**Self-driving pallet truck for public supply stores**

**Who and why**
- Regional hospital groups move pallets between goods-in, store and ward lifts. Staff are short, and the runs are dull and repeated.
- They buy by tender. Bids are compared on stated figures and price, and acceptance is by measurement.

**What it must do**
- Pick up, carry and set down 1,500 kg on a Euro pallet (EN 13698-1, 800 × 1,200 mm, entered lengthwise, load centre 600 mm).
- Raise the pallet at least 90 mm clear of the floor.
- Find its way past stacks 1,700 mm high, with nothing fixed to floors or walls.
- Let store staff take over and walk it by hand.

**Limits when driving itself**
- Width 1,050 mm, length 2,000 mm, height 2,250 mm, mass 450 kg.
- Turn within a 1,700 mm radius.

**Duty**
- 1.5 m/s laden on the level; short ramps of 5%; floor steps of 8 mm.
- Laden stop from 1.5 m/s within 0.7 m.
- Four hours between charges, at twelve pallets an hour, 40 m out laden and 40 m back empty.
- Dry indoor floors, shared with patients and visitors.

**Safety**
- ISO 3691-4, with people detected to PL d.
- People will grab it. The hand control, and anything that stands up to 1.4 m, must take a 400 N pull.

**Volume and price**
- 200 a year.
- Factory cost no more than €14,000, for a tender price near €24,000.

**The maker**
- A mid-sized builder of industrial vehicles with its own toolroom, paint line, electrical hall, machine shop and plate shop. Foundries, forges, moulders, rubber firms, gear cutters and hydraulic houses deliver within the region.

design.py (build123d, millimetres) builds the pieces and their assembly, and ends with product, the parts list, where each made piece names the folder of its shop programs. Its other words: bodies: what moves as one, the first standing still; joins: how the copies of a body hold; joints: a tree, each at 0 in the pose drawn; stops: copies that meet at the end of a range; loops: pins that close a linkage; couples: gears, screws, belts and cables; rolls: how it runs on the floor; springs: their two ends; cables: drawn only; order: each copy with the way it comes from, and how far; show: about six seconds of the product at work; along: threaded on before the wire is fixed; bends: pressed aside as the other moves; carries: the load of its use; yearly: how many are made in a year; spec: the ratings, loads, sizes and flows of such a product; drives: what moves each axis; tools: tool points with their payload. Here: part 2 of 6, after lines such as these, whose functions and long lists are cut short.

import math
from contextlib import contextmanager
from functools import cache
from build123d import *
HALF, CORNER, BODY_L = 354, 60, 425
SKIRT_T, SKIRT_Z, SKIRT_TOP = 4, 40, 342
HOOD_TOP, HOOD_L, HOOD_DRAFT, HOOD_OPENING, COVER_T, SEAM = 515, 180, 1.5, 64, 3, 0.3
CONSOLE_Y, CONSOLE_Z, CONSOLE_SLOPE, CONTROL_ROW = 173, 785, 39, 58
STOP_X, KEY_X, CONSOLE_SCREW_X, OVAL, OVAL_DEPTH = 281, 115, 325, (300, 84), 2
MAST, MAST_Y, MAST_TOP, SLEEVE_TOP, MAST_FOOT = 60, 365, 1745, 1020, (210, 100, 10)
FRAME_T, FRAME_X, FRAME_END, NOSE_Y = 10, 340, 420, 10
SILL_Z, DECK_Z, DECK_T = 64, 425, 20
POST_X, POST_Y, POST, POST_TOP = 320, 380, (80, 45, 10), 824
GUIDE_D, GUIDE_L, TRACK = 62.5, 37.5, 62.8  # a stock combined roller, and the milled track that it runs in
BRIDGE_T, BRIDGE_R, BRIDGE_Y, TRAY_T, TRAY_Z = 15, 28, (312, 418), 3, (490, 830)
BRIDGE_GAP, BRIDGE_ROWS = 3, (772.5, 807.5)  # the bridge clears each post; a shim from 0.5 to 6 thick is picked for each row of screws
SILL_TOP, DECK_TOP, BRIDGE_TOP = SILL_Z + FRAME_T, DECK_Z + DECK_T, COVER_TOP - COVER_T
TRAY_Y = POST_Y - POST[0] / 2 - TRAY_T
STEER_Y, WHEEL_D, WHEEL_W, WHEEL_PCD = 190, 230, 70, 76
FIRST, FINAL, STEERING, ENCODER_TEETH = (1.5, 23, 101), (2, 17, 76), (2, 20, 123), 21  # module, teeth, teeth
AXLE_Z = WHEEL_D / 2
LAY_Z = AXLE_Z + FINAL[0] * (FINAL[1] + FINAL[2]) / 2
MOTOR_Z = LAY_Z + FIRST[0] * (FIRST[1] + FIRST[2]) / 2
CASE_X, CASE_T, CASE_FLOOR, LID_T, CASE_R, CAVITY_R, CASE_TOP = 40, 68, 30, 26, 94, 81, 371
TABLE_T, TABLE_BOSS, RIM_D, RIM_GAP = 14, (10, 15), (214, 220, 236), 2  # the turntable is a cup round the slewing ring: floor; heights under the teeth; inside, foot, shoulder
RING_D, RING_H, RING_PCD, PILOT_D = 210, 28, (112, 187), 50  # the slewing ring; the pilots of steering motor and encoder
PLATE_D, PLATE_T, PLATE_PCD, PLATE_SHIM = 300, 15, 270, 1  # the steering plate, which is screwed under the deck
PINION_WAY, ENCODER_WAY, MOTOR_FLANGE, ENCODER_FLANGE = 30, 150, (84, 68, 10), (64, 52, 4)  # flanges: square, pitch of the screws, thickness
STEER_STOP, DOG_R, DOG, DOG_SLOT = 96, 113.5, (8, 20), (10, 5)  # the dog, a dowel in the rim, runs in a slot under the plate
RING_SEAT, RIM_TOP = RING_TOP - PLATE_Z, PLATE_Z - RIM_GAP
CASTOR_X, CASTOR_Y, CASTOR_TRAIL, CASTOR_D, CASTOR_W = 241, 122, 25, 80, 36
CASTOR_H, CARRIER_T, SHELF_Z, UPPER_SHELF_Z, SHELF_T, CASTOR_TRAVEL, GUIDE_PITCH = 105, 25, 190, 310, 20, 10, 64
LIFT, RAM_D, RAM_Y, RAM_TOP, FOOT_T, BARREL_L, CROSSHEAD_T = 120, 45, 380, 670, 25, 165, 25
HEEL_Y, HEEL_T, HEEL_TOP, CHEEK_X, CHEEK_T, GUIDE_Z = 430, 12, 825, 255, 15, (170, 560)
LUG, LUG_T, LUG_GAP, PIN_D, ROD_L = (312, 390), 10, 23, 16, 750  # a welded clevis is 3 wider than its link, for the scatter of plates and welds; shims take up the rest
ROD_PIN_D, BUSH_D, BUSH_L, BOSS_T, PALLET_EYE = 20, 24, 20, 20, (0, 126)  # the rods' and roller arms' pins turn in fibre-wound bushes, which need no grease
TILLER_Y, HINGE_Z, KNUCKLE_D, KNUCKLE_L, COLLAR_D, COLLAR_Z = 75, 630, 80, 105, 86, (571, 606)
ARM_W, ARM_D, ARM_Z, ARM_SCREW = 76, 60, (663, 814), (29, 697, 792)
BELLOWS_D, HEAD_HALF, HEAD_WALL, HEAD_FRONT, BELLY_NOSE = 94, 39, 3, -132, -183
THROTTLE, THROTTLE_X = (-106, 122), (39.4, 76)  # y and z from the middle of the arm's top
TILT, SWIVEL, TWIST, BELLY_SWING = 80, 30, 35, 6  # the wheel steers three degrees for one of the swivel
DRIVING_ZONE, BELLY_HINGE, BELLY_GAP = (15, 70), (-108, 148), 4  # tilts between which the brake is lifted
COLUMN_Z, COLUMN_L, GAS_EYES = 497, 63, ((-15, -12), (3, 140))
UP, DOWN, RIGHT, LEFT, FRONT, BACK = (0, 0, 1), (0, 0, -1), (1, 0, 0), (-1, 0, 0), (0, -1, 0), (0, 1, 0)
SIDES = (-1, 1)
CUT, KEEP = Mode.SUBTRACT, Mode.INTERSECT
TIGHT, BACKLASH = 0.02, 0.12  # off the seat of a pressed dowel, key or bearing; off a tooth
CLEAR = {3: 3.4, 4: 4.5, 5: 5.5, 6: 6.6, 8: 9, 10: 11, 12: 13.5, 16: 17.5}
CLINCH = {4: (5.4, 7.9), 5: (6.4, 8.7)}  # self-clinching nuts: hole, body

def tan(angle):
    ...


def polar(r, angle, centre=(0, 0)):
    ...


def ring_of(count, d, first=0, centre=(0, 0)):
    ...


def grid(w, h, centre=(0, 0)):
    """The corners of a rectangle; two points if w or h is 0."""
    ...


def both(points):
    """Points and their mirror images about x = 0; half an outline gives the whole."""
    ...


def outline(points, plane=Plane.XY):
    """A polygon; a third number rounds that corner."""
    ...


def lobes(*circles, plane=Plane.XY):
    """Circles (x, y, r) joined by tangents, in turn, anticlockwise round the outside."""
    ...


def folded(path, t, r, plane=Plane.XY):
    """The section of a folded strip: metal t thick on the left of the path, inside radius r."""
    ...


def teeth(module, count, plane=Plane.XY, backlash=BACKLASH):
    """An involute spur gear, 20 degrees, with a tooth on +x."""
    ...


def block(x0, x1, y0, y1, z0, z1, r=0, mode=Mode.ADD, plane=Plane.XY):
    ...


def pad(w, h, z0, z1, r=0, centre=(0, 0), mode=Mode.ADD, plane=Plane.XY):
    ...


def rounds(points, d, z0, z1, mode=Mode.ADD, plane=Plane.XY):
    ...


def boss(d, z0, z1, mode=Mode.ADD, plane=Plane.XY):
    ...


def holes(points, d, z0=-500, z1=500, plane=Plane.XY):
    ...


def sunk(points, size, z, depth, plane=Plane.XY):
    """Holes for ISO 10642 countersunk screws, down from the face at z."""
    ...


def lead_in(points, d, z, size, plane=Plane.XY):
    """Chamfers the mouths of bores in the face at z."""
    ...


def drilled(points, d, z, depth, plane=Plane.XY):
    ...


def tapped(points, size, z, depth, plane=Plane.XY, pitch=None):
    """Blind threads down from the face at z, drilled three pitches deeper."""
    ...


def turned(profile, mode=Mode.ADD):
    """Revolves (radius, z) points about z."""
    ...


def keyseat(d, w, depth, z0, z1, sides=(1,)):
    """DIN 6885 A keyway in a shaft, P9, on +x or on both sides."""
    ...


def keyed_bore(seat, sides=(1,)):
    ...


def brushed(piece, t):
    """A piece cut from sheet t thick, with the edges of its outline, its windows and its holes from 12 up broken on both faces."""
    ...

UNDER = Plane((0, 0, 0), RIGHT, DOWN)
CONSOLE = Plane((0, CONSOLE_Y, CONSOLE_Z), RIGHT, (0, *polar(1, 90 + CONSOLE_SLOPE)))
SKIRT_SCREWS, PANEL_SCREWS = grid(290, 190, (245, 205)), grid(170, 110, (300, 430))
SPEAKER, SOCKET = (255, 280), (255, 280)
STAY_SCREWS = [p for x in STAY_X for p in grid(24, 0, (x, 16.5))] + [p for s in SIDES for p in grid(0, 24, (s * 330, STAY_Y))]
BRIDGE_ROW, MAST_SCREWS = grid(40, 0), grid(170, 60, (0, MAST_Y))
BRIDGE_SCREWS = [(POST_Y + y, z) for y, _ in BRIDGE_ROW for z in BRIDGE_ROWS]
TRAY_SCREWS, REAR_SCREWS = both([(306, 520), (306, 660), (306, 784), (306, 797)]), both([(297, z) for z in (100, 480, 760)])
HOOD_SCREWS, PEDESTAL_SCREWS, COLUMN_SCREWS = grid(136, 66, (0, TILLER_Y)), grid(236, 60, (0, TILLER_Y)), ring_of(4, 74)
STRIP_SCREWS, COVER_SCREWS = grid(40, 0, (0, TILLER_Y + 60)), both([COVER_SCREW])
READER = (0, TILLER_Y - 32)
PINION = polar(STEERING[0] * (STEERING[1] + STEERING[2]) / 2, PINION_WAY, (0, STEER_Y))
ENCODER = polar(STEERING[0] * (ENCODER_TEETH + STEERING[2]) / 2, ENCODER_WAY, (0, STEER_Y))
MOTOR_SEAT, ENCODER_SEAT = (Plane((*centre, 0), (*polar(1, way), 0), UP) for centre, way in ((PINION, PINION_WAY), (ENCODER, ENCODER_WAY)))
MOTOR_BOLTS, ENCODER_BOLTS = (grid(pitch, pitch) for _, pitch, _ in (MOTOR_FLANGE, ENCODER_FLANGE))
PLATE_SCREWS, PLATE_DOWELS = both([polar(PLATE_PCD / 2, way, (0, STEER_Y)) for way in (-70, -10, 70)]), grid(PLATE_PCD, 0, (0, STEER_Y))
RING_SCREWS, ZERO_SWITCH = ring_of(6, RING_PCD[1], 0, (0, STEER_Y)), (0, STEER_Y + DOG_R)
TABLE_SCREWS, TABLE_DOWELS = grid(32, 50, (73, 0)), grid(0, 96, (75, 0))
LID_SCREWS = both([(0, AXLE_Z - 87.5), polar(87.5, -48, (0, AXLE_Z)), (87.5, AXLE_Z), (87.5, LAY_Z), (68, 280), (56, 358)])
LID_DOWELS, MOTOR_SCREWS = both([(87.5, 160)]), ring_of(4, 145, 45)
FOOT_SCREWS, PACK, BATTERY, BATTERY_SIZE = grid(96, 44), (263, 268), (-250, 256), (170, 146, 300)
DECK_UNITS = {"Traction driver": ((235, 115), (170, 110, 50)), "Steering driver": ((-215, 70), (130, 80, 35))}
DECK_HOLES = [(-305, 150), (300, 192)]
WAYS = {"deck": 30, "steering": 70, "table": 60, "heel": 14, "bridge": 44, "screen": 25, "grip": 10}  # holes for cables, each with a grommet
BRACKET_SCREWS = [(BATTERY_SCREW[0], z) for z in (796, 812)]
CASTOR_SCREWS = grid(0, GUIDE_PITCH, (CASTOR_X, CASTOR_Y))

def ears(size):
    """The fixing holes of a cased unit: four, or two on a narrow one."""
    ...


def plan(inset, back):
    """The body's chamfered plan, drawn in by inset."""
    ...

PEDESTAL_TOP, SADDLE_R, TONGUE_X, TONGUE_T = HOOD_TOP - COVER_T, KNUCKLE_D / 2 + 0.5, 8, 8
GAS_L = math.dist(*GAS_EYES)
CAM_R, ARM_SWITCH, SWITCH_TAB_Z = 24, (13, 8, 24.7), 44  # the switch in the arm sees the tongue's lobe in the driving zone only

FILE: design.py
def make_knuckle_cap():
    with BuildPart() as part:
        r, out, inner = KNUCKLE_D / 2, KNUCKLE_L / 2, TONGUE_X + TONGUE_T + 0.2
        fit = r - 4 + 0.035
        turned([(7.4, inner), (11.5, inner), (12, inner + 0.5), (12, out - 11), (fit - 0.5, out - 11), (fit, out - 10), (fit, out - 3), (r, out - 3), (r, out - 1.5),
                (r - 1.5, out), (7.4, out), (7, out - 0.4), (7, inner + 0.4)])
    return part.part


ARM_TOP, ARM_SCREWS = ARM_Z[1] - HINGE_Z, grid(26, 0, (2, -14))


def make_tiller_arm():
    with BuildPart() as part:
        w, d = ARM_W / 2, ARM_D / 2
        extrude(folded([(w, 2 - d), (w, d), (-w, d), (-w, 2 - d)], 3, 3, Plane.XY.offset(ARM_Z[0] - HINGE_Z)), ARM_Z[1] - ARM_Z[0])
        holes([(0, 0)], KNUCKLE_D, plane=Plane.YZ)
        holes([GAS_EYES[1]], 8 - TIGHT, plane=Plane.YZ)
        holes([(y, z + ARM_TOP) for y, z in ARM_SCREWS], 4.6, plane=Plane.YZ)
    return part.part


def make_arm_tab():
    with BuildPart() as part:
        pad(ARM_W - 6, 16, 0, 4)
        holes(grid(2 * ARM_SCREW[0], 0), 3)
    return part.part


def make_switch_tab():
    with BuildPart() as part:
        x, y, _ = ARM_SWITCH
        block(x - 7, ARM_W / 2 - 3, y - 7, y + 7, 0, 4)
        holes([(x, y)], 8)
    return part.part


def make_arm_switch():
    return barrel_sensor(8, 40, SWITCH_TAB_Z + 4 - ARM_SWITCH[2])


def make_arm_cover():
    with BuildPart() as part:
        block(-ARM_W / 2, ARM_W / 2, KNUCKLE_D / 2 + 1, ARM_TOP - 1, 0, 2, 2)
        holes(both([(ARM_SCREW[0], z - HINGE_Z) for z in ARM_SCREW[1:]]), CLEAR[3])
    return part.part


# 450 N on a lever of 18.3 at 65 degrees and 16 at 80 give 8.2 and 7.2 N m, against 4.2 and 4.4 of weight and 0.7 of friction:
# the tiller still rises with a quarter of the force lost. A hand holds it down with some 15 N
def make_gas_rod():
    with BuildPart() as part:
        boss(8, 0, 95)
        boss(14, -TONGUE_X + 0.2, TONGUE_X - 0.2, plane=Plane.YZ)
        holes([(0, 0)], 8.1, plane=Plane.YZ)
    return part.part


def make_gas_tube():
    with BuildPart() as part:
        turned([(4.05, 62), (8, 62), (9, 63), (9, 130), (4, 134), (4, GAS_L - 4.5), (0, GAS_L - 4.5), (0, 125), (4.05, 125)])
        rounds([(0, GAS_L)], 14, -5, 5, plane=Plane.YZ)
        holes([(0, GAS_L)], 8.1, plane=Plane.YZ)
    return part.part


BELLOWS_H, BELLOWS_T, FOLDS = COLLAR_Z[0] - HOOD_TOP, 2, 5


def bellows_side(inset):
    pitch, points = BELLOWS_H / (FOLDS - 0.5), []
    for k in range(FOLDS):
        crest = 1.5 + k * pitch * 0.97
        points += [(BELLOWS_D / 2 - inset * 1.6, crest + z * (1.5 - inset * 0.6)) for z in (-1, 1)]
        points += [(36 - inset, crest + pitch / 2 + z * (0.4 + inset * 0.5)) for z in (-1, 1)]
    return [(points[0][0], 0), *points[1:-1], (points[-1][0], BELLOWS_H)]


def make_bellows():
    with BuildPart() as part:
        turned(bellows_side(0) + bellows_side(BELLOWS_T)[::-1])
        turned([(29.2, 0), (BELLOWS_D / 2 - 1, 0), (BELLOWS_D / 2 - 1, BELLOWS_T), (29.2, BELLOWS_T)])  # the cuff grips the column
    return part.part


BELLY_R, BELLY_Z, BELLY_BACK = 150, (70, 112, 161), HEAD_FRONT - BELLY_GAP
CHIN = BELLY_HINGE[0] + (BELLY_BACK - BELLY_HINGE[0]) / math.cos(math.radians(BELLY_SWING)) + (BELLY_HINGE[1] - BELLY_Z[0]) * tan(BELLY_SWING)  # the pressed button stops on it
HEAD_SIDE = [(-31, 0), (-33, 16, 25), (-72, 55, 50), (-120, 70, 30), (CHIN, 70), (HEAD_FRONT, 158), (-92, 160, 40), (-15, 120, 50), (31, 66, 50), (31, 0)]
KEY_DECK = Plane((0, -53.5, 140), RIGHT, (0, 40, 77))
HORN_KEY, HEAD_SCREWS, HEAD_BOARD_SCREWS = (0, -22), [(-62, 116), (16, 16)], [(-84, 81), (-26, 104), (-84, 137)]
MOUTH, BELLY_SPRING, HEAD_BOARD_X, THROTTLE_AIM = (31, 75, 155.5), (-179, -108, 100), -22, 160  # mouth: half width, low, high; spring: from, to, height
DRAFT, TWIST_PIN, SQUARE, THROTTLE_WALL = 0.6, 16, 6, 2.5
SHUT_DRAFT, SPIGOT_L = 3, 26  # the lean of faces where core and cavity shut on each other; the head's spigot in the arm
EAR_X, EAR_T, HINGE_PIN, FINGER = 28, 4, (4, 70), (27, 80, -110.5)  # finger: half width, height, tip
GRIP_TILT, GRIP_HOLES, GRIP_BOSSES = 28.5, grid(28, 44), [(112, -84), (180, -25), (130, 50)]  # holes: above the seam, along it
GRIP_PLANE = Plane((0, -25, 58), RIGHT, (0, *polar(1, 90 - GRIP_TILT)))  # the seam of the loop grips
GRIP_ROWS = [(78, -94, 17, 17), (112, -84, 17, 17), (150, -59, 17, 17), (180, -25, 16, 16), (193, 8, 16, 16), (184, 34, 16, 15), (158, 44, 18, 16), (118, 36, 26, 20),
             (82, 19, 35, 28), (59, 8, 41, 32), (HEAD_HALF, 0, 45, 35)]  # x and y in that plane, half width, height
GRIP_POD = (86, 17, 12, 34), (150, 40, 10, 23)  # the raised pad on each wing, at its two ends: x, y, radius, height
WING_KEYS, WING_KEY_D, KEY_WAY = [(14, 0), (38, 0)], 8, ((14, 0), WAYS["grip"])  # raise and lower, along each pad; the hole for their leads, beside the grip's screws
GRIP_STEP = 1.5, 2  # the lower half's lip, which stands in a rebate of the upper half all round the seam: width, height
GRIP_SCREWS = [tuple(GRIP_PLANE.from_local_coords((0, along, above)))[1:] for above, along in GRIP_HOLES]
SIDE, HEAD_INNER, BOSS_FLOOR = Plane.YZ, HEAD_HALF - HEAD_WALL, {1: 3, -1: 14}


def box_on(plane, x0, x1, y0, y1, r=0):
    return outline([(x0, y0, r), (x1, y0, r), (x1, y1, r), (x0, y1, r)], plane)


def studs(points, d, z0, z1, mode=Mode.ADD, plane=Plane.XY):
    """Drafted bosses or core pins, d across at z0."""
    tip = d - 2 * abs(z1 - z0) * tan(DRAFT)
    with Locations(*[plane.location * Pos(x, y, (z0 + z1) / 2) for x, y in points]):
        Cone(*(v / 2 for v in ((d, tip) if z1 > z0 else (tip, d))), abs(z1 - z0), mode=mode)


def head_prism(inset):
    with BuildPart() as part:
        with BuildSketch():
            add(outline(HEAD_SIDE))
            if inset:
                offset(amount=-inset)
        extrude(amount=HEAD_HALF - inset, taper=DRAFT)
        if inset:  # the room's roof, and its corners at the foot and the front
            _, uprights, roof = part.edges().group_by(lambda e: round(2 * e.center().Z / HEAD_INNER))
            fillet(roof + uprights.filter_by(lambda e: e.center().Y < 5 or e.center().X < HEAD_FRONT + 10), inset / 2)
    return SIDE * part.part


@cache
def head_skin(side):
    """The outside of one half of the head, drawn as the right one."""
    with BuildPart() as part:
        add(head_prism(0))
        fillet([e for e in part.edges().group_by(Axis.X)[-1] if e.center().Z > 1 and e.center().Y > HEAD_FRONT + 3], 5)
        extrude(box_on(SIDE, -23, ARM_D / 2 - 3.2, -SPIGOT_L - 1, 2), ARM_W / 2 - 3.05, taper=DRAFT)  # spigot in the arm
        chamfer([e for e in part.edges() if e.center().Z < -5 and e.center().X > 30 and e.center().Y > 20], 2)
        split(bisect_by=Plane((0, 0, -SPIGOT_L), BACK, (-tan(SHUT_DRAFT), 0, 1)))
        studs(HEAD_SCREWS, 7.8, HEAD_HALF, BOSS_FLOOR[side], CUT, SIDE)
    return part.part


def head_windows():
    """The belly button's mouth and the horn key's opening, as the core's plugs that form them."""
    with BuildPart() as part:
        extrude(box_on(SIDE, HEAD_FRONT - 2, HEAD_FRONT + 14, *MOUTH[1:]), MOUTH[0], taper=SHUT_DRAFT)
        rim = [KEY_DECK.from_local_coords((0, HORN_KEY[1] + s * 8.3, z)) for s, z in ((-1, 1), (1, 1), (1, -5), (-1, -5))]
        extrude(outline([(p.Y, p.Z) for p in rim], SIDE), 10.2, taper=SHUT_DRAFT)
    return part.part


def head_half(side):
    with BuildPart() as part:
        add(head_skin(side))
        add(head_prism(HEAD_WALL), mode=CUT)
        with BuildPart(mode=CUT) as way:  # through the spigot
            extrude(box_on(SIDE, -20, ARM_D / 2 - 6.5, -SPIGOT_L - 2, 6), ARM_W / 2 - 6.5, taper=DRAFT)
            fillet(way.edges().group_by(Axis.X)[-1].filter_by(Axis.Z), HEAD_WALL / 2)
        add(head_windows(), mode=CUT)
        seat, height = BELLY_SPRING[1:]
        extrude(box_on(SIDE.offset(HEAD_INNER), seat - 0.38, seat + 3.38, height - 8, height + 8), -HEAD_INNER, taper=DRAFT)
        holes([(0, height)], 7.8, -seat - 5, -seat + 1, Plane.XZ)
        holes([THROTTLE], 14.4, HEAD_INNER - 1, HEAD_HALF, SIDE)
        with BuildSketch(SIDE.offset(HEAD_INNER - 1)):
            SlotArc(Edge.make_three_point_arc(*[polar(TWIST_PIN, THROTTLE_AIM - 180 + k * (TWIST - 0.9), THROTTLE) for k in (-1, 0, 1)]), 5.5)
        extrude(amount=5, mode=CUT)
        holes(GRIP_SCREWS, CLEAR[5], HEAD_INNER - 1, HEAD_HALF, SIDE)
        holes([tuple(GRIP_PLANE.from_local_coords((0, *KEY_WAY[0][::-1])))[1:]], KEY_WAY[1], HEAD_INNER - 1, HEAD_HALF, SIDE)
        holes([tuple(GRIP_PLANE.origin)[1:]], 6, HEAD_INNER - 1, HEAD_HALF, SIDE)  # clears the gate marks on the grip's root
        studs([BELLY_HINGE], 9, HEAD_INNER, EAR_X + 1.6, plane=SIDE)  # holds the belly button's pin
        holes([BELLY_HINGE], HINGE_PIN[0] + 0.1, EAR_X, HINGE_PIN[1] / 2 + 0.3, SIDE)
        studs(ARM_SCREWS, 8.4, ARM_W / 2 - 6, 21, plane=SIDE)
        studs(ARM_SCREWS, 3.5, 21, HEAD_HALF, CUT, SIDE)
        studs(HEAD_SCREWS, 11.6, HEAD_INNER, 0, plane=SIDE)
        studs(HEAD_SCREWS, 7.8, HEAD_HALF, BOSS_FLOOR[side], CUT, SIDE)
        studs(HEAD_SCREWS, 3.9 if side > 0 else 3, 0, BOSS_FLOOR[side] + 1, CUT, SIDE)
        if side < 0:
            studs(HEAD_BOARD_SCREWS, 6, HEAD_INNER, -HEAD_BOARD_X, plane=SIDE)
            studs(HEAD_BOARD_SCREWS, 2.4, -HEAD_BOARD_X, HEAD_INNER, CUT, SIDE)
    return part.part


def mirrored(shape, plane=Plane.YZ):
    with BuildPart() as part:
        add(shape)
        mirror(about=plane, mode=Mode.REPLACE)
    return part.part


def make_head_shell_right():
    return head_half(1)


def make_head_shell_left():
    return mirrored(head_half(-1))


@cache
def grip_body(wall):
    """Half a loop grip above its seam, drawn in by wall. The sections' middles lie under the seam and the ends lean, for draft."""
    with BuildPart() as part:
        line = [Vector(x, y, -1) for x, y, _, _ in GRIP_ROWS]
        ways = [Vector(1, 0, -tan(1)), *[(b - a).normalized() + (c - b).normalized() for a, b, c in zip(line, line[1:], line[2:])], Vector(-1, 0, tan(1))]
        ways[-4:-1] = [Vector(LEFT)] * 3  # the wing's sections stand square
        for k in (0, -1):
            line[k] += Vector(wall, 0, 0)
        for centre, way, (_, _, wide, high) in zip(line, ways, GRIP_ROWS):
            with BuildSketch(Plane(centre, Vector(UP).cross(way), way)):
                with BuildLine():
                    EllipticalCenterArc((0, 0), wide + 1.1 - wall - (wide > high), high + 1 - wall, start_angle=-12, arc_size=204)
                    Line(*[v.center() for v in vertices()])
                make_face()
        loft()
        split(bisect_by=Plane.XY)
        if wall == HEAD_WALL:  # the inside corners of both end walls
            fillet(part.edges().filter_by(lambda e: e.center().Z > 1 and e.bounding_box().size.X < 2), wall / 2)
    return part.part


def pod_top(side=1):
    """The raised pad's face, from its inner end outward."""
    (x0, y0, _, z0), (x1, y1, _, z1) = GRIP_POD
    return Plane((side * x0, y0, z0), (side * (x1 - x0), y1 - y0, z1 - z0), (side * (z0 - z1), 0, x1 - x0))


def grip_pod(wall):
    with BuildPart() as part:
        extrude(lobes(*[(x, y, r - wall) for x, y, r, _ in GRIP_POD]), 45, taper=3)
        split(bisect_by=pod_top().offset(-wall), keep=Keep.BOTTOM)
        fillet(part.faces().filter_by(lambda f: f.normal_at().Z > 0.9)[0].edges(), 5 - wall)
    return part.part


def grip_seam(wall):
    return grip_body(wall).faces().filter_by(Plane.XY)[0]


@cache
def grip_form(lower, wall):
    """Only the upper half has the raised pad."""
    with BuildPart() as part:
        add(grip_body(wall))
        if not lower:
            add(grip_pod(wall))
    return part.part


@cache
def grip_skin(lower):
    """The outside of a half; the lower one has wells for the screws."""
    with BuildPart() as part:
        add(grip_form(lower, 0))
        if lower:
            studs(GRIP_BOSSES, 7.8, 25, HEAD_WALL, CUT)
    return part.part


@cache
def moulded_grip(lower):
    with BuildPart() as part:
        add(grip_form(lower, 0))
        add(grip_form(lower, HEAD_WALL), mode=CUT)
        with BuildPart(mode=Mode.PRIVATE) as bosses:
            studs(GRIP_BOSSES, 11.6 if lower else 7.6, 30, 0)
            add(grip_form(lower, HEAD_WALL / 2), mode=KEEP)
        add(bosses.part)
        if lower:
            studs(GRIP_BOSSES, 7.8, 25, HEAD_WALL, CUT)
        studs(GRIP_BOSSES, 3.9 if lower else 3, 0, HEAD_WALL + 1 if lower else 13, CUT)
        with BuildSketch() as step:  # welded all round, the halves are one closed section
            add(grip_seam(HEAD_WALL - GRIP_STEP[0]))
            add(grip_seam(HEAD_WALL if lower else HEAD_WALL + 1), mode=CUT)
        extrude(step.sketch, GRIP_STEP[1], dir=DOWN if lower else UP, mode=Mode.ADD if lower else CUT)
    return part.part


@cache
def grip_half(lower):
    with BuildPart() as part:
        add(moulded_grip(lower))
        holes([(along, above) for above, along in GRIP_HOLES if above > 0], CLEAR[5], HEAD_HALF - 1, HEAD_HALF + HEAD_WALL + 1, SIDE)
        if not lower:
            holes([KEY_WAY[0][::-1]], KEY_WAY[1], HEAD_HALF - 1, HEAD_HALF + HEAD_WALL + 1, SIDE)
            holes(WING_KEYS, WING_KEY_D, -HEAD_WALL - 5, 1, pod_top())
    return part.part


def make_grip_shell_a():
    """The right grip's upper half."""
    return grip_half(False)


def make_grip_shell_b():
    return mirrored(grip_half(False))


def make_grip_base_a():
    """The left grip's lower half."""
    return grip_half(True)


def make_grip_base_b():
    return mirrored(grip_half(True))


def make_grip_plate():
    """Fills the grip's root, and clamps both of its halves to the head."""
    with BuildPart() as part:
        extrude(lobes((0, -9, 27), (0, 9, 27)), 4)
        holes(GRIP_HOLES, 5)
        holes([KEY_WAY[0]], KEY_WAY[1])
    return part.part


def make_grip_backing():
    with BuildPart() as part:
        pad(48, 64, 0, BACKING_T, 10)
        holes(GRIP_HOLES, CLEAR[5])
        holes([KEY_WAY[0]], KEY_WAY[1])
    return part.part


BACKING_T, THROTTLE_PIN = 3, 68
THROTTLE_W, SQUARE_HALF = THROTTLE_X[1] - THROTTLE_X[0], THROTTLE_X[1] - THROTTLE_WALL - 0.5


def butterfly(inset):
    with BuildPart() as part:
        for s in SIDES:
            with BuildPart() as wing:
                extrude(lobes((0, 0, 14 - inset), (*polar(30, s * 57), 5.5 - inset)), THROTTLE_W - inset, taper=DRAFT)
                if inset:
                    fillet(wing.edges().group_by(Axis.Z)[-1], inset / 2)
    return part.part


def throttle_skin():
    with BuildPart() as part:
        add(butterfly(0))
        studs([(0, 0)], 42, 0, THROTTLE_WALL)
    return part.part


def moulded_throttle():
    with BuildPart() as part:
        add(throttle_skin())
        add(butterfly(THROTTLE_WALL), mode=CUT)
        studs([(0, 0)], 14, 0, -5)
        roof = THROTTLE_W - THROTTLE_WALL
        turned([(0, 0), (7, 0), (7.4, roof, THROTTLE_WALL / 2), (9, roof), (9, roof + 1), (0, roof + 1)])
        studs([(-TWIST_PIN, 0)], 5, 0, -4)
        deep = roof + 5
        entry = SQUARE + 0.1 + 2 * deep * tan(DRAFT)
        extrude(box_on(Plane.XY.offset(-5), -entry / 2, entry / 2, -entry / 2, entry / 2), deep, taper=DRAFT, mode=CUT)
        for corner in grid(4.6, 4.6):  # round reliefs for the square shaft's corners
            extrude(lobes((0, 0, 2.8), (*corner, 1.7), plane=Plane.XY.offset(-5)), deep, taper=DRAFT, mode=CUT)
    return part.part


def make_throttle():
    with BuildPart() as part:
        add(moulded_throttle())
        holes([(0, THROTTLE_PIN - THROTTLE_X[0])], 2, plane=SIDE)
    return part.part


def make_throttle_shaft():
    with BuildPart() as part:
        pad(SQUARE, SQUARE, -SQUARE_HALF, SQUARE_HALF)
        holes(grid(0, 2 * THROTTLE_PIN), 2, plane=SIDE)
    return part.part


# The button hangs on a pin at the head's top, so that a push from the front and one along the lowered arm both swing it in
BELLY_RIM, BELLY_BROW, BELLY_PIN = Plane.XZ.offset(-BELLY_BACK), 25, BELLY_SPRING[1] + 4


@cache
def belly_body(inset):
    with BuildPart() as part:
        centre = BELLY_NOSE + BELLY_R, BELLY_Z[1]
        extrude(box_on(BELLY_RIM, inset - HEAD_HALF, HEAD_HALF - inset, BELLY_Z[0] + inset, BELLY_Z[2] - inset), 60, taper=DRAFT)
        rounds([centre], 2 * (BELLY_R - inset), -50, 50, KEEP, SIDE)
        for k, r in ((-1, BELLY_BROW), (0, 10)):
            fillet(part.edges().filter_by(lambda e: abs(e.center().X) < 1 and e.center().Y < BELLY_BACK - 1).sort_by(Axis.Z)[k], r - inset)
        fillet([e for e in part.edges() if abs(e.center().X) > 1 and e.center().Y < BELLY_BACK - 1], 8 - inset)
        if not inset:  # thumb grooves
            holes([polar(BELLY_R + 3.3, 180 - a, centre) for a in (-2, 2, 6, 10)], 8, -20, 20, SIDE)
    return part.part


def moulded_belly_button():
    with BuildPart() as part:
        _, wall, height = BELLY_SPRING
        add(belly_body(0))
        add(belly_body(HEAD_WALL), mode=CUT)
        with BuildPart(mode=Mode.PRIVATE) as inside:
            root, (y, z), (half, low, tip) = Plane.XZ.offset(-BELLY_NOSE), BELLY_HINGE, FINGER
            for x in (-EAR_X, EAR_X):  # the ears of the hinge
                extrude(box_on(root, x - EAR_T / 2, x + EAR_T / 2, z - 30, z + 10), BELLY_NOSE - y - 10, taper=DRAFT)
            extrude(lobes((y, z, 5), (BELLY_NOSE, z - 7, 13), plane=SIDE), HEAD_HALF, both=True, mode=KEEP)
            extrude(box_on(root, -half, half, low, low + 3.4), BELLY_NOSE - tip, taper=DRAFT)  # presses the switch
            for w, h in ((3.8, 1.7), (1.7, 3.8)):  # a cross that carries the spring
                extrude(box_on(root, -w, w, height - h, height + h), BELLY_NOSE - wall - 8, taper=DRAFT)
            with BuildPart(mode=KEEP):
                add(belly_body(HEAD_WALL / 2))
                block(-HEAD_HALF, HEAD_HALF, BELLY_BACK - 1, 0, BELLY_Z[0], BELLY_Z[2])
        add(inside.part)
    return part.part


def make_belly_button():
    with BuildPart() as part:
        add(moulded_belly_button())
        holes([(BELLY_PIN, BELLY_SPRING[2])], 2, -5, 5, SIDE)
        holes([BELLY_HINGE], HINGE_PIN[0] + 0.2, plane=SIDE)
    return part.part


def coil(d, wire, length, *_):
    with BuildPart() as part:
        boss(d, 0, length)
        holes([(0, 0)], d - 2 * wire)
    return part.part


BELLY_COIL = (10, 1, BELLY_SPRING[1] - BELLY_SPRING[0], 82, 18)  # outside, wire, fitted and free length, turns


def make_belly_spring():
    return coil(*BELLY_COIL)


HEAD_BOARD = [(-103, 74), (-16, 74), (-16, 108), (-90, 148), (-99, 148), (-99, 140), (-108, 140), (-116, 136), (-116, 110), (-103, 110)]
HEAD_BOARD_HOLES = [(THROTTLE, 10), (HEAD_SCREWS[0], 12), *[(p, 3.2) for p in HEAD_BOARD_SCREWS]]
BELLY_SWITCH, HEAD_PLUGS = (-97, 90), {"Lead": (-25, 79), "Safety": (-39, 79), "Arm": (-53, 79), "Keys": (-80, 125)}


def make_tiller_board():
    with BuildPart() as part:
        extrude(outline(HEAD_BOARD), 1.6)
        for point, d in HEAD_BOARD_HOLES:
            holes([point], d)
    return part.part


def make_throttle_sensor():
    with BuildPart() as part:
        boss(20, 0, 10)
        holes([(0, 0)], 12.1)
        holes([(0, 0)], 16.1, 2.9, 7.1)
    return part.part


def make_throttle_rotor():
    with BuildPart() as part:
        boss(12, 0.5, 10)
        boss(16, 3, 7)
        pad(SQUARE - 2 * TIGHT, SQUARE - 2 * TIGHT, 0, 10, mode=CUT)
    return part.part


def make_belly_switch():
    with BuildPart() as part:
        pad(10, 16, 0, 6.4, 0.5)
    return part.part


def make_switch_lever():
    with BuildPart() as part:
        extrude(outline([(-5, 8), (-5, 7), (-11.5, -12), (-11.7, -11.9), (-5.2, 7), (-5.2, 8)], Plane.XY.offset(1.2)), 4)
    return part.part


def make_tiller_key():
    with BuildPart() as part:
        pad(40, 19, 0, 3, 4)
        pad(20, 15, -HEAD_WALL - 0.1, 0)
        pad(26, 18, -HEAD_WALL - 7, -HEAD_WALL - 0.1, 1)
    return part.part


WING_KEY_L, WING_KEY_BARB = 9, 0.35


def make_wing_key():
    """Its slit skirt snaps in behind the wall."""
    r, catch = WING_KEY_D / 2, -HEAD_WALL - 0.1
    with BuildPart() as part:
        turned([(r - 0.6, 0), (r - 0.1, 0), (r - 0.1, catch), (r + WING_KEY_BARB, catch), (r - 0.2, catch - 2), (r - 0.6, catch - 2)])
        for size in ((3, 2 * WING_KEY_D), (2 * WING_KEY_D, 3)):
            pad(*size, -WING_KEY_L, 0, mode=CUT)
        pad(18, 10, 0, 2.5, 4)
        fillet(part.edges().group_by(Axis.Z)[-1], 1)
        boss(WING_KEY_D - 3, -WING_KEY_L, 0)
    return part.part


# ---------------------------------------------------------------- drive frame: one weldment
POST_X0, POST_Y0 = POST_X - POST[1], POST_Y - POST[0] / 2


def cut_sill():
    with BuildPart() as part:
        outer = plan(SKIRT_T + 1, FRAME_END)[:3]
        inner = [(POST_X0, FRAME_END), (POST_X0, 240, 20), (316, 195, 20), (316, 76, 20), (268, 28, 20)]
        extrude(outline([*outer, *inner, *[(-p[0], *p[1:]) for p in reversed(outer + inner)]]), FRAME_T)
        holes(STAY_SCREWS, 8)
    return part.part


def make_sill():
    return brushed(cut_sill(), FRAME_T)


def make_side_frame():
    with BuildPart() as part:
        extrude(outline([(70, SILL_TOP), (FRAME_END, SILL_TOP), (FRAME_END, HOOD_TOP), (HOOD_L + 5, HOOD_TOP, 5), (HOOD_L + 5, SKIRT_TOP - 5, 5), (70, SKIRT_TOP - 5, 5)]), FRAME_T)
        holes(SKIRT_SCREWS + PANEL_SCREWS, 5)
        holes([LUG], 44)  # reaches the link pin's clip
        pad(48, 48, 0, FRAME_T, 6, SOCKET, CUT)
        holes(grid(64, 0, SOCKET), 4)
    return part.part


def make_nose_plate():
    with BuildPart() as part:
        block(-285, 285, SILL_TOP, DECK_Z, 0, FRAME_T)
        pad(240, 200, 0, FRAME_T, 25, (0, 210), CUT)  # reaches the wheel's screws
    return part.part


def shelf(middle):
    with BuildPart() as part:
        y = NOSE_Y + FRAME_T
        extrude(outline([(200, y), (285, y), (FRAME_X, 75), (FRAME_X, 180), (200, 180, 15)]), SHELF_T)
        holes(CASTOR_SCREWS, BUSH_D)
        holes([(CASTOR_X, CASTOR_Y)], middle)
    return part.part


def make_castor_shelf():
    return shelf(16)


def make_upper_shelf():
    """Guides the castor's pins a second time; the stop screw and its socket pass through."""
    return shelf(34)


def guide_post(side):
    """Local y points in from the post's back; the tray is screwed to one flange, the rear panel to the other."""
    with BuildPart() as part:
        wide, deep, wall = POST
        block(-wide / 2, wide / 2, 0, deep, SILL_TOP, POST_TOP)
        block(-TRACK / 2, TRACK / 2, wall, deep, SILL_TOP, POST_TOP, mode=CUT)
        holes([(y - POST_Y, z) for y, z in BRIDGE_SCREWS], 8, -wall, 0, Plane.XZ)
        for screws, flange in ((TRAY_SCREWS + BRACKET_SCREWS, -side), (REAR_SCREWS, side)):
            holes([(POST_X - side * x, z) for x, z in screws if side * x > 0], 5, 0, flange * POST[0], Plane.YZ)
    return part.part


def make_left_post():
    return guide_post(-1)


def make_right_post():
    return guide_post(1)


def make_deck():
    """Nothing on it fixes a gear or a bearing: steering motor and encoder reach through it to the steering plate."""
    with BuildPart() as part:
        notch = CHEEK_X - 5
        extrude(outline(both([(288, NOSE_Y), (FRAME_X, 62), (FRAME_X, FRAME_END), (POST_X, FRAME_END), (POST_X, POST_Y0), (notch, POST_Y0, 5), (notch, FRAME_END, 5)])), DECK_T)
        holes([(0, STEER_Y)], WAYS["steering"])
        for seat, (square, *_) in ((MOTOR_SEAT, MOTOR_FLANGE), (ENCODER_SEAT, ENCODER_FLANGE)):
            pad(square + 4, square + 4, 0, DECK_T, 6, mode=CUT, plane=seat)
        holes(DECK_HOLES, WAYS["deck"])
        for s in SIDES:  # reach the castors' screws
            pad(36, GUIDE_PITCH + 36, 0, DECK_T, 17, (s * CASTOR_X, CASTOR_Y), CUT)
        holes(PLATE_SCREWS, CLEAR[12])
        holes(PLATE_DOWELS, 10.2)
        holes(RING_SCREWS, 16)  # for their heads
        holes([ZERO_SWITCH], 22)
        top = Plane.XY.offset(DECK_T)
        tapped(PEDESTAL_SCREWS, 6, 0, 14, top)
        tapped(grid(38, 0, READER), 4, 0, 10, top)
        tapped([(c[0] + x, c[1] + y) for c, size in DECK_UNITS.values() for x, y in ears(size)], 5, 0, 11, top)
        holes([(x, y + RAM_Y) for x, y in FOOT_SCREWS] + grid(132, 80, PACK), 8)
        holes(grid(120, 0, BATTERY), 12 - TIGHT)
    return part.part


def make_link_lug():
    with BuildPart() as part:
        high = DECK_Z - LUG[1]
        extrude(lobes((0, 0, 18), (20, high - 4, 4), (-20, high - 4, 4)), LUG_T)
        holes([(0, 0)], PIN_D)
    return part.part


def make_bridge():
    with BuildPart() as part:
        x = POST_X + BRIDGE_GAP + BRIDGE_T
        extrude(folded([(x, 750), (x, BRIDGE_TOP), (-x, BRIDGE_TOP), (-x, 750)], BRIDGE_T, BRIDGE_R, Plane.XZ.offset(-BRIDGE_Y[1])), BRIDGE_Y[1] - BRIDGE_Y[0])
        extrude(outline(both([(115, BRIDGE_Y[0]), (160, POST_Y0 + 1), (HALF, POST_Y0 + 1), (HALF, BRIDGE_Y[1])])), BRIDGE_TOP, mode=KEEP)
        for s in SIDES:
            sunk([(s * y, z) for y, z in BRIDGE_SCREWS], 8, x, BRIDGE_T, Plane((0, 0, 0), (0, s, 0), (s, 0, 0)))
        holes(COVER_SCREWS, 5, 850, 900)
        holes(MAST_SCREWS, 8, 850, 900)
        holes([(0, MAST_Y)], WAYS["bridge"], 850, 900)
    return part.part

def make_bridge_shim():
    with BuildPart() as part:
        pad(64, 24, 0, BRIDGE_GAP, 3)
        holes(BRIDGE_ROW, CLEAR[8])
    return part.part


def make_console_bracket():
    with BuildPart() as part:
        under = CONSOLE.offset(-COVER_T)
        tip, knee = (under.from_local_coords((0, s, 0)) for s in (CONTROL_ROW - 18, CONTROL_ROW + 26))
        extrude(folded([(TRAY_Y, 777), (TRAY_Y, knee.Z), (knee.Y, knee.Z), (tip.Y, tip.Z)], 3, 3, Plane.YZ), 17, both=True)
        pitch = CONSOLE_SCREW_X - TRAY_SCREWS[0][0]  # holes in pairs, so that it fits either side
        holes([p for _, z in TRAY_SCREWS[2:4] for p in grid(pitch, 0, (0, z))], CLEAR[5], -TRAY_Y - 1, 4 - TRAY_Y, Plane.XZ)
        holes(grid(pitch, 0, (0, CONTROL_ROW)), CLINCH[5][0], -8, 0, CONSOLE)
    return part.part


# ---------------------------------------------------------------- castors
def make_castor_carrier():
    with BuildPart() as part:
        pad(104, 92, 0, CARRIER_T, 8)
        holes(grid(80, 60), 8)
        holes(grid(0, GUIDE_PITCH), 16)
    return part.part


def make_castor_plate():
    with BuildPart() as part:
        pad(100, 80, CASTOR_H - 5, CASTOR_H, 8)
        boss(20, CASTOR_H - 17, CASTOR_H - 5)
        boss(28, CASTOR_H - 20, CASTOR_H - 17)
        holes(grid(80, 60), CLEAR[8])
    return part.part


def make_castor_fork():
    with BuildPart() as part:
        axle, gap = (CASTOR_TRAIL, CASTOR_D / 2), CASTOR_W / 2 + 0.3
        boss(62, CASTOR_H - 16.9, CASTOR_H - 5.05)
        for x in (-gap - 4, gap):
            extrude(outline([(-16, CASTOR_H - 16), (axle[0] - 12, axle[1] - 10, 8), (axle[0] + 12, axle[1] - 10, 8), (axle[0] + 14, axle[1] + 20, 20), (20, CASTOR_H - 16)], Plane.YZ.offset(x)), 4)
        rounds([axle], 12, -gap - 6, gap + 6, plane=Plane.YZ)
        holes([(0, 0)], 20.1, CASTOR_H - 18, CASTOR_H)
    return part.part


def make_castor_wheel():
    with BuildPart() as part:
        r, w = CASTOR_D / 2, CASTOR_W / 2
        turned([(6.05, -w), (r, -w, 4), (r, w, 4), (6.05, w)])
    return part.part


CASTOR_COIL = (26, 4, SHELF_Z - CASTOR_H - CARRIER_T, 70, 8)


def make_castor_spring():
    return coil(*CASTOR_COIL)


# ISO 7379: shoulder and its length, thread and its length, head and its height, socket
CASTOR_PIN, RAM_SCREW = (20, UPPER_SHELF_Z + SHELF_T - CASTOR_H - CARRIER_T, 16, 22, 30, 14, 10), (12, 35, 10, 16, 18, 9, 6)


def make_shoulder_screw(d, long, thread, tail, head, high, across):
    with BuildPart() as part:
        r, tip = d / 2 - 0.03, -long - tail
        turned([(0, tip), (thread / 2 - 0.6, tip), (thread / 2, tip + 0.6), (thread / 2, -long), (r, -long), (r, 0), (head / 2, 0), (head / 2, high - 1), (head / 2 - 1, high), (0, high)])
        socket(across, high, 0.55 * high)
    return part.part


# ---------------------------------------------------------------- traction: z of these pieces is the truck's x
LID_X, FINAL_X, FIRST_X = CASE_X + CASE_T, (72, 92), (94, 106)
WEB_X, SHAFT_END, SEAL_D, SEAL_W = (-4, 8), 125.5, 65, 8
ANVIL_D = 35  # the way for a tube that backs the 6004's inner ring while the lay shaft is pressed in; an end cap shuts it


def case_outline(plane):
    with BuildSketch(plane) as sketch:
        with Locations((0, AXLE_Z)):
            Circle(CASE_R)
        add(outline(both([(CASE_R, AXLE_Z), (CASE_R, 240, 60), (70, 315, 60), (70, CASE_TOP, 6)])))
    return sketch.sketch


CAVITIES, FLOOR_X = [(AXLE_Z, LAY_Z, CAVITY_R), (MOTOR_Z - 20, MOTOR_Z, 24)], CASE_X + CASE_FLOOR  # from, to, radius
# Height, diameter, from, to. Seats: 65 for the seal, 62 N7 for the 32007, 47 N7 for the 32005, 42 H7 for the 6004s, 110 H7 for the pilot of a 130 servo flange
CASE_BORES = [(AXLE_Z, 56, CASE_X, FLOOR_X), (AXLE_Z, SEAL_D - TIGHT, CASE_X, CASE_X + SEAL_W), (AXLE_Z, 62 - TIGHT, CASE_X + SEAL_W, FLOOR_X - 4),
              (LAY_Z, ANVIL_D - TIGHT, CASE_X, FLOOR_X - 13), (LAY_Z, 36, FLOOR_X - 14, FLOOR_X), (LAY_Z, 42, FLOOR_X - 12, FLOOR_X), (MOTOR_Z, 48, CASE_X, FLOOR_X), (MOTOR_Z, 110, CASE_X, CASE_X + 4)]
LID_BORES = [(AXLE_Z, 42, LID_X, LID_X + LID_T), (AXLE_Z, 47 - TIGHT, LID_X + 3, LID_X + LID_T), (LAY_Z, 36, LID_X, LID_X + 14), (LAY_Z, 42, LID_X, LID_X + 12.3),
             (MOTOR_Z, 36, LID_X, LID_X + 14)]


def make_gear_case():
    with BuildPart() as part:
        extrude(case_outline(Plane.XY.offset(CASE_X)), CASE_T)
        for low, high, r in CAVITIES:
            extrude(lobes((0, low, r), (0, high, r), plane=Plane.XY.offset(FLOOR_X)), CASE_T, mode=CUT)
        for height, *bore in CASE_BORES:
            holes([(0, height)], *bore)
        for height, d in ((AXLE_Z, SEAL_D), (LAY_Z, ANVIL_D)):
            lead_in([(0, -height)], d - TIGHT, -CASE_X, 1, UNDER)
        tapped(LID_SCREWS, 6, LID_X, 16)
        drilled(LID_DOWELS, 6 - TIGHT, LID_X, 12)
        tapped([(y, -z - MOTOR_Z) for y, z in MOTOR_SCREWS], 8, -CASE_X, 16, UNDER)
        top = Plane((0, CASE_TOP, 0), UP, BACK)
        tapped(TABLE_SCREWS, 10, 0, 25, top)
        drilled(TABLE_DOWELS, 10 - TIGHT, 0, 14, top)
    return part.part


def make_gear_lid():
    with BuildPart() as part:
        extrude(case_outline(Plane.XY.offset(LID_X)), LID_T)
        for height, *bore in LID_BORES:
            holes([(0, height)], *bore)
        holes(LID_SCREWS, CLEAR[6])
        holes(LID_DOWELS, 6.02)
    return part.part


# Shaft, width, depth, from, to. The wheel shaft and the lay shaft have two keys each, which bear the brake's torque
WHEEL_KEY, LAY_KEY, MOTOR_KEY = (30, 8, 4, 66.2, 91.2), (22, 6, 3.5, 93.5, 107.5), (16, 5, 3, 89, 105)


def make_wheel_shaft():
    with BuildPart() as part:
        turned([(0, -2), (24.4, -2), (24.98, -1.4), (24.98, WEB_X[1]), (49.5, WEB_X[1]), (50, 8.5), (50, 19.5), (49.5, 20), (21, 20), (21, 47), (20.5, 48), (17.508, 48),
                (17.508, 65.5), (17, 66), (14.99, 66), (14.99, 91.5), (14.7, 91.8), (12.5, 91.8), (12.5, SHAFT_END - 0.6), (11.9, SHAFT_END), (0, SHAFT_END)])
        holes(ring_of(5, WHEEL_PCD), 10)
        tapped([(0, 0)], 10, SHAFT_END, 22)
        keyseat(*WHEEL_KEY, sides=SIDES)
    return part.part


def make_final_gear():
    with BuildPart() as part:
        extrude(teeth(FINAL[0], FINAL[2], Plane.XY.offset(FINAL_X[0])), FINAL_X[1] - FINAL_X[0])
        boss(42, 66, FINAL_X[0])
        keyed_bore(WHEEL_KEY, SIDES)
    return part.part


def make_gear_spacer():
    """Faced at assembly to set the taper bearings' preload."""
    with BuildPart() as part:
        turned([(12.55, FINAL_X[1]), (18, FINAL_X[1]), (18, FINAL_X[1] + 1.5), (15, FINAL_X[1] + 1.5), (15, LID_X + 3), (12.55, LID_X + 3)])
    return part.part


def make_end_washer():
    with BuildPart() as part:
        boss(31, 0, 7)
        sunk([(0, 0)], 10, 7, 7)
    return part.part


def make_lay_shaft():
    with BuildPart() as part:
        floor, seat = FLOOR_X, 10.005  # 20 k5
        turned([(0, floor - 12), (9.5, floor - 12), (seat, floor - 11.5), (seat, floor), (13, floor), (13, FIRST_X[0] - 1), (10.99, FIRST_X[0] - 1), (10.99, LID_X - 0.7), (10.5, LID_X - 0.2),
                (seat, LID_X - 0.2), (seat, LID_X + 11.5), (9.5, LID_X + 12), (0, LID_X + 12)])
        extrude(teeth(*FINAL[:2], Plane.XY.offset(floor + 1)), FIRST_X[0] - floor - 2)
        keyseat(*LAY_KEY, sides=SIDES)
    return part.part


def make_first_gear():
    with BuildPart() as part:
        extrude(teeth(FIRST[0], FIRST[2], Plane.XY.offset(FIRST_X[0])), FIRST_X[1] - FIRST_X[0])
        boss(26.8, FIRST_X[0] - 1, LID_X)
        keyed_bore(LAY_KEY, SIDES)
    return part.part


def make_motor_pinion():
    with BuildPart() as part:
        extrude(teeth(*FIRST[:2], Plane.XY.offset(FIRST_X[0] - 1)), FIRST_X[1] - FIRST_X[0] + 2)
        boss(28, 87, FIRST_X[0])
        keyed_bore(MOTOR_KEY)
    return part.part


def make_pinion_washer():
    with BuildPart() as part:
        boss(24, 0, 4)
        sunk([(0, 0)], 5, 4, 4)
    return part.part


def key(seat, high):
    with BuildPart() as part:
        d, w, depth, z0, z1 = seat
        with BuildSketch(Plane.YZ.offset(d / 2 - depth)):
            with Locations((0, (z0 + z1) / 2)):
                SlotOverall(z1 - z0, w, rotation=90)
        extrude(amount=high)
    return part.part


def make_wheel_key():
    return key(WHEEL_KEY, 7)


def make_lay_key():
    return key(LAY_KEY, 6)


def make_pinion_key():
    return key(MOTOR_KEY, 5)


MOTOR_TAIL, BRAKE_SCREWS, BRAKE_D, BRAKE_SEAT, BRAKE_HUB = -100, ring_of(3, 112, 90), 130, 40, 22
BRAKE_KEY, ROTOR_END = (*MOTOR_KEY[:3], MOTOR_TAIL - 19, MOTOR_TAIL - 3), MOTOR_TAIL - BRAKE_HUB + 0.5


def make_traction_motor():
    with BuildPart() as part:
        pad(130, 130, CASE_X - 12, CASE_X, 8)
        boss(110, CASE_X, CASE_X + 3.5)
        boss(124, MOTOR_TAIL, CASE_X - 12)
        block(-20, 20, 50, 66, -24, 24, 4)
        for z, d in zip((12, -12), (22, 16)):  # glands for the phases and the encoder
            rounds([(0, z)], d, -66, -72, plane=Plane.XZ)
        holes(MOTOR_SCREWS, CLEAR[8], CASE_X - 13, CASE_X)
        holes([(0, 0)], 22.06)
        holes([(0, 0)], 71, -70.1, 15.1)
        holes(BRAKE_SCREWS, 6, MOTOR_TAIL, MOTOR_TAIL + 12)
    return part.part


def make_traction_rotor():
    with BuildPart() as part:
        turned([(0, ROTOR_END), (7.5, ROTOR_END), (8, ROTOR_END + 0.5), (8, MOTOR_TAIL - 1), (11, MOTOR_TAIL - 1), (11, -70), (35, -70), (35, 15), (11, 15), (11, 87), (8, 87), (8, 106),
                (7.5, 106.5), (0, 106.5)])
        for seat in (MOTOR_KEY, BRAKE_KEY):
            keyseat(*seat)
        holes([(0, 0)], 5, 90, 107)
        holes([(0, 0)], 5, ROTOR_END, ROTOR_END + 16)
    return part.part


def make_brake():
    with BuildPart() as part:
        r = BRAKE_D / 2
        turned([(17.5, 0), (r, 0), (r, 46), (r - 2, 48), (17.5, 48), (17.5, 14.2), (49, 14.2), (49, 4.8), (17.5, 4.8)])
        holes(BRAKE_SCREWS, CLEAR[6])
        holes(BRAKE_SCREWS, 11, BRAKE_SEAT, 48)
    return part.part


def make_brake_disc():
    with BuildPart() as part:
        turned([(0, 1), (17, 1), (17, 5), (48, 5), (48, 14), (17, 14), (17, BRAKE_HUB), (0, BRAKE_HUB)])
        keyed_bore(BRAKE_KEY)
    return part.part


def make_wheel_centre():
    with BuildPart() as part:
        w = WHEEL_W / 2
        turned([(25, WEB_X[0]), (82, WEB_X[0], 6), (82, -w), (92, -w), (92, w), (82, w), (82, WEB_X[1], 6), (25, WEB_X[1])])
        holes(ring_of(5, WHEEL_PCD), CLEAR[10])
    return part.part


def make_drive_tyre():
    with BuildPart() as part:
        w = WHEEL_W / 2
        turned([(92, -w), (WHEEL_D / 2, 2 - w, 4), (WHEEL_D / 2, w - 2, 4), (92, w)])
    return part.part


# ---------------------------------------------------------------- steering
RING_BORE, PILOT_BORE, PLATE_HOLDS = RING_D + 0.06, PILOT_D + 0.02, ring_of(3, PLATE_PCD, 90, (0, STEER_Y))  # three holes hold the plate on the mill
DOG_SWEEP = STEER_STOP - math.degrees((DOG_SLOT[0] - DOG[0]) / 2 / DOG_R)  # from the front to the centre of each end of the slot


def steering_blank():
    with BuildPart() as part:
        rounds([(0, STEER_Y)], PLATE_D, 0, PLATE_T)
        for seat in (MOTOR_SEAT, ENCODER_SEAT):
            pad(MOTOR_FLANGE[0], MOTOR_FLANGE[0] + 12, 0, PLATE_T, 10, plane=seat)
        holes([(0, STEER_Y)], WAYS["steering"])
        holes([PINION, ENCODER], PILOT_D - 0.8)
        holes(RING_SCREWS, CLEAR[8])
        holes(PLATE_SCREWS, 12)
        holes(PLATE_DOWELS, 10 - TIGHT)
        holes(PLATE_HOLDS, CLEAR[6])
        holes([ZERO_SWITCH], 8)
        holes(MOTOR_BOLTS, 6, plane=MOTOR_SEAT)
        holes(ENCODER_BOLTS, 4, plane=ENCODER_SEAT)
    return part.part


def dog_slot():
    with BuildSketch() as slot:
        SlotArc(Edge.make_three_point_arc(*[polar(DOG_R, k * DOG_SWEEP - 90, (0, STEER_Y)) for k in (-1, 0, 1)]), DOG_SLOT[0])
    return slot.sketch


def make_steering_plate():
    """Never welded. The ring's recess and both pilots are cut in one set-up, which fixes the gears' centres; a shim is picked for each screw, so that the deck doesn't bend it."""
    with BuildPart() as part:
        add(steering_blank())
        holes([(0, STEER_Y)], RING_BORE, 0, RING_SEAT)
        lead_in([(0, -STEER_Y)], RING_BORE, 0, 0.5, UNDER)
        holes([PINION, ENCODER], PILOT_BORE)
        extrude(dog_slot(), DOG_SLOT[1], dir=UP, mode=CUT)
    return part.part


TABLE_H, TABLE_PILOT, TABLE_FLOOR_D, DOG_DEPTH = RIM_TOP - CASE_TOP, (89.96, 3), RIM_D[0] - 2, 14


def turntable_blank():
    with BuildPart() as part:
        extrude(teeth(STEERING[0], STEERING[2], Plane.XY.offset(TABLE_BOSS[1])), TABLE_H - TABLE_BOSS[1])
        boss(RIM_D[1], 0, TABLE_BOSS[0])
        boss(RIM_D[2], *TABLE_BOSS)
        boss(RIM_D[0], TABLE_T + TABLE_PILOT[1], TABLE_H, CUT)
        holes([(0, 0)], WAYS["table"])
    return part.part


def make_turntable():
    """Its teeth stand round the slewing ring, level with the steering motor's shaft."""
    with BuildPart() as part:
        add(turntable_blank())
        with BuildSketch(Plane.XY.offset(TABLE_T)):
            Circle(TABLE_FLOOR_D / 2)
            Circle(TABLE_PILOT[0] / 2, mode=CUT)
        extrude(amount=TABLE_PILOT[1], mode=CUT)
        holes(ring_of(6, RING_PCD[0]), 8)
        holes(TABLE_DOWELS, 10.02)
        sunk(TABLE_SCREWS, 10, TABLE_T, TABLE_T)
        drilled([(0, -DOG_R)], DOG[0] - TIGHT, TABLE_H, DOG_DEPTH + 1)
        drilled([(0, DOG_R)], 9, TABLE_H, 4)  # the zero switch sees this hole
    return part.part


def make_slewing_inner():
    with BuildPart() as part:
        turned([(45, 0), (70, 0), (70, 9), (75, 14), (70, 19), (70, RING_H - 4), (45, RING_H - 4)])
        holes(ring_of(6, RING_PCD[0]), CLEAR[8])
        holes(ring_of(6, RING_PCD[0]), 14, RING_H - 13, RING_H)
    return part.part


def make_slewing_outer():
    with BuildPart() as part:
        turned([(70.04, 4), (RING_D / 2, 4), (RING_D / 2, RING_H), (70.04, RING_H), (70.04, 19.02), (75.06, 14), (70.04, 8.98)])
        holes(ring_of(6, RING_PCD[1]), 8)
    return part.part


# The mesh lies 20.5 from the shaft's shoulder, about its middle. 2.0 kN at the rated torque and 5.2 at the peak bend the shaft by 52 and 136 MPa
OUTPUT = (7, 43)  # the gearmotor's stock shaft, 20 x 36, from its flange
PINION_HUB, PINION_L = PLATE_T - OUTPUT[0], OUTPUT[1] - OUTPUT[0] + 1
STEER_KEY = (20, 6, 3.5, OUTPUT[0] + 2, OUTPUT[1] - 2)


def make_steering_key():
    return key(STEER_KEY, 6)


def make_steering_motor():
    """z points down from the steering plate's top, as on the pieces below."""
    with BuildPart() as part:
        square, _, flange = MOTOR_FLANGE
        pad(square, square, -flange, 0, 6)
        boss(PILOT_D, 0, 6)
        boss(78, -78, -flange)
        pad(62, 62, -98, -78, 4)
        pad(60, 60, -190, -98, 7)
        boss(56, -218, -190)
        block(-14, 14, 30, 40, -186, -150, 2)
        holes(MOTOR_BOLTS, CLEAR[6], -flange, 0)
        holes([(0, 0)], 25.06, -40, 6)
        holes([(0, 0)], 50, -40.1, -19.9)
    return part.part


def make_steering_output():
    with BuildPart() as part:
        seat, end = OUTPUT
        turned([(0, -40), (24.5, -40), (24.5, -20), (12.5, -20), (12.5, seat), (10, seat), (10, end - 0.5), (9.5, end), (0, end)])
        keyseat(*STEER_KEY)
        holes([(0, 0)], 5, end - 16, end)
    return part.part


def make_steering_pinion():
    with BuildPart() as part:
        extrude(teeth(*STEERING[:2], Plane.XY.offset(PINION_HUB)), PINION_L - PINION_HUB)
        boss(34, 0, PINION_HUB)
        keyed_bore(STEER_KEY)
    return part.part


def make_steering_encoder():
    with BuildPart() as part:
        square, _, flange = ENCODER_FLANGE
        pad(square, square, -flange, 0, 5)
        boss(PILOT_D, 0, 5)
        boss(56, -46, -flange)
        boss(14, -58, -46)
        holes(ENCODER_BOLTS, CLEAR[4], -flange, 0)
        holes([(0, 0)], 12.06, -20, 5)
        holes([(0, 0)], 20, -20.1, -9.9)
    return part.part


ENCODER_SHAFT = (6, 26)  # a safety encoder's keyed shaft, 10 x 20, from its flange
ENCODER_HUB, ENCODER_L = PLATE_T - ENCODER_SHAFT[0], ENCODER_SHAFT[1] - ENCODER_SHAFT[0] + 1
ENCODER_KEY = (10, 3, 1.8, ENCODER_SHAFT[0] + 2, ENCODER_SHAFT[0] + 16)


def make_encoder_shaft():
    with BuildPart() as part:
        seat, end = ENCODER_SHAFT
        turned([(0, -20), (9.5, -20), (9.5, -10), (6, -10), (6, seat), (5, seat), (5, end - 0.5), (4.5, end), (0, end)])
        keyseat(*ENCODER_KEY)
        holes([(0, 0)], 4, end - 10, end)
    return part.part


def make_encoder_key():
    return key(ENCODER_KEY, 3)


def make_encoder_gear():
    """Steel, keyed, and drawn against the shaft's shoulder by an end washer: it can neither slip nor drop."""
    with BuildPart() as part:
        extrude(teeth(STEERING[0], ENCODER_TEETH, Plane.XY.offset(ENCODER_HUB)), ENCODER_L - ENCODER_HUB)
        boss(22, 0, ENCODER_HUB)
        keyed_bore(ENCODER_KEY)
    return part.part


def make_encoder_washer():
    with BuildPart() as part:
        boss(16, 0, 3)
        sunk([(0, 0)], 4, 3, 3)
    return part.part


def barrel_sensor(d, length, hexagon):
    """Sensing face at z = 0, cable at the far end."""
    with BuildPart() as part:
        boss(d, 0, length)
        with BuildSketch(Plane.XY.offset(hexagon)):
            RegularPolygon(d * 0.8, 6)
        extrude(amount=4)
    return part.part
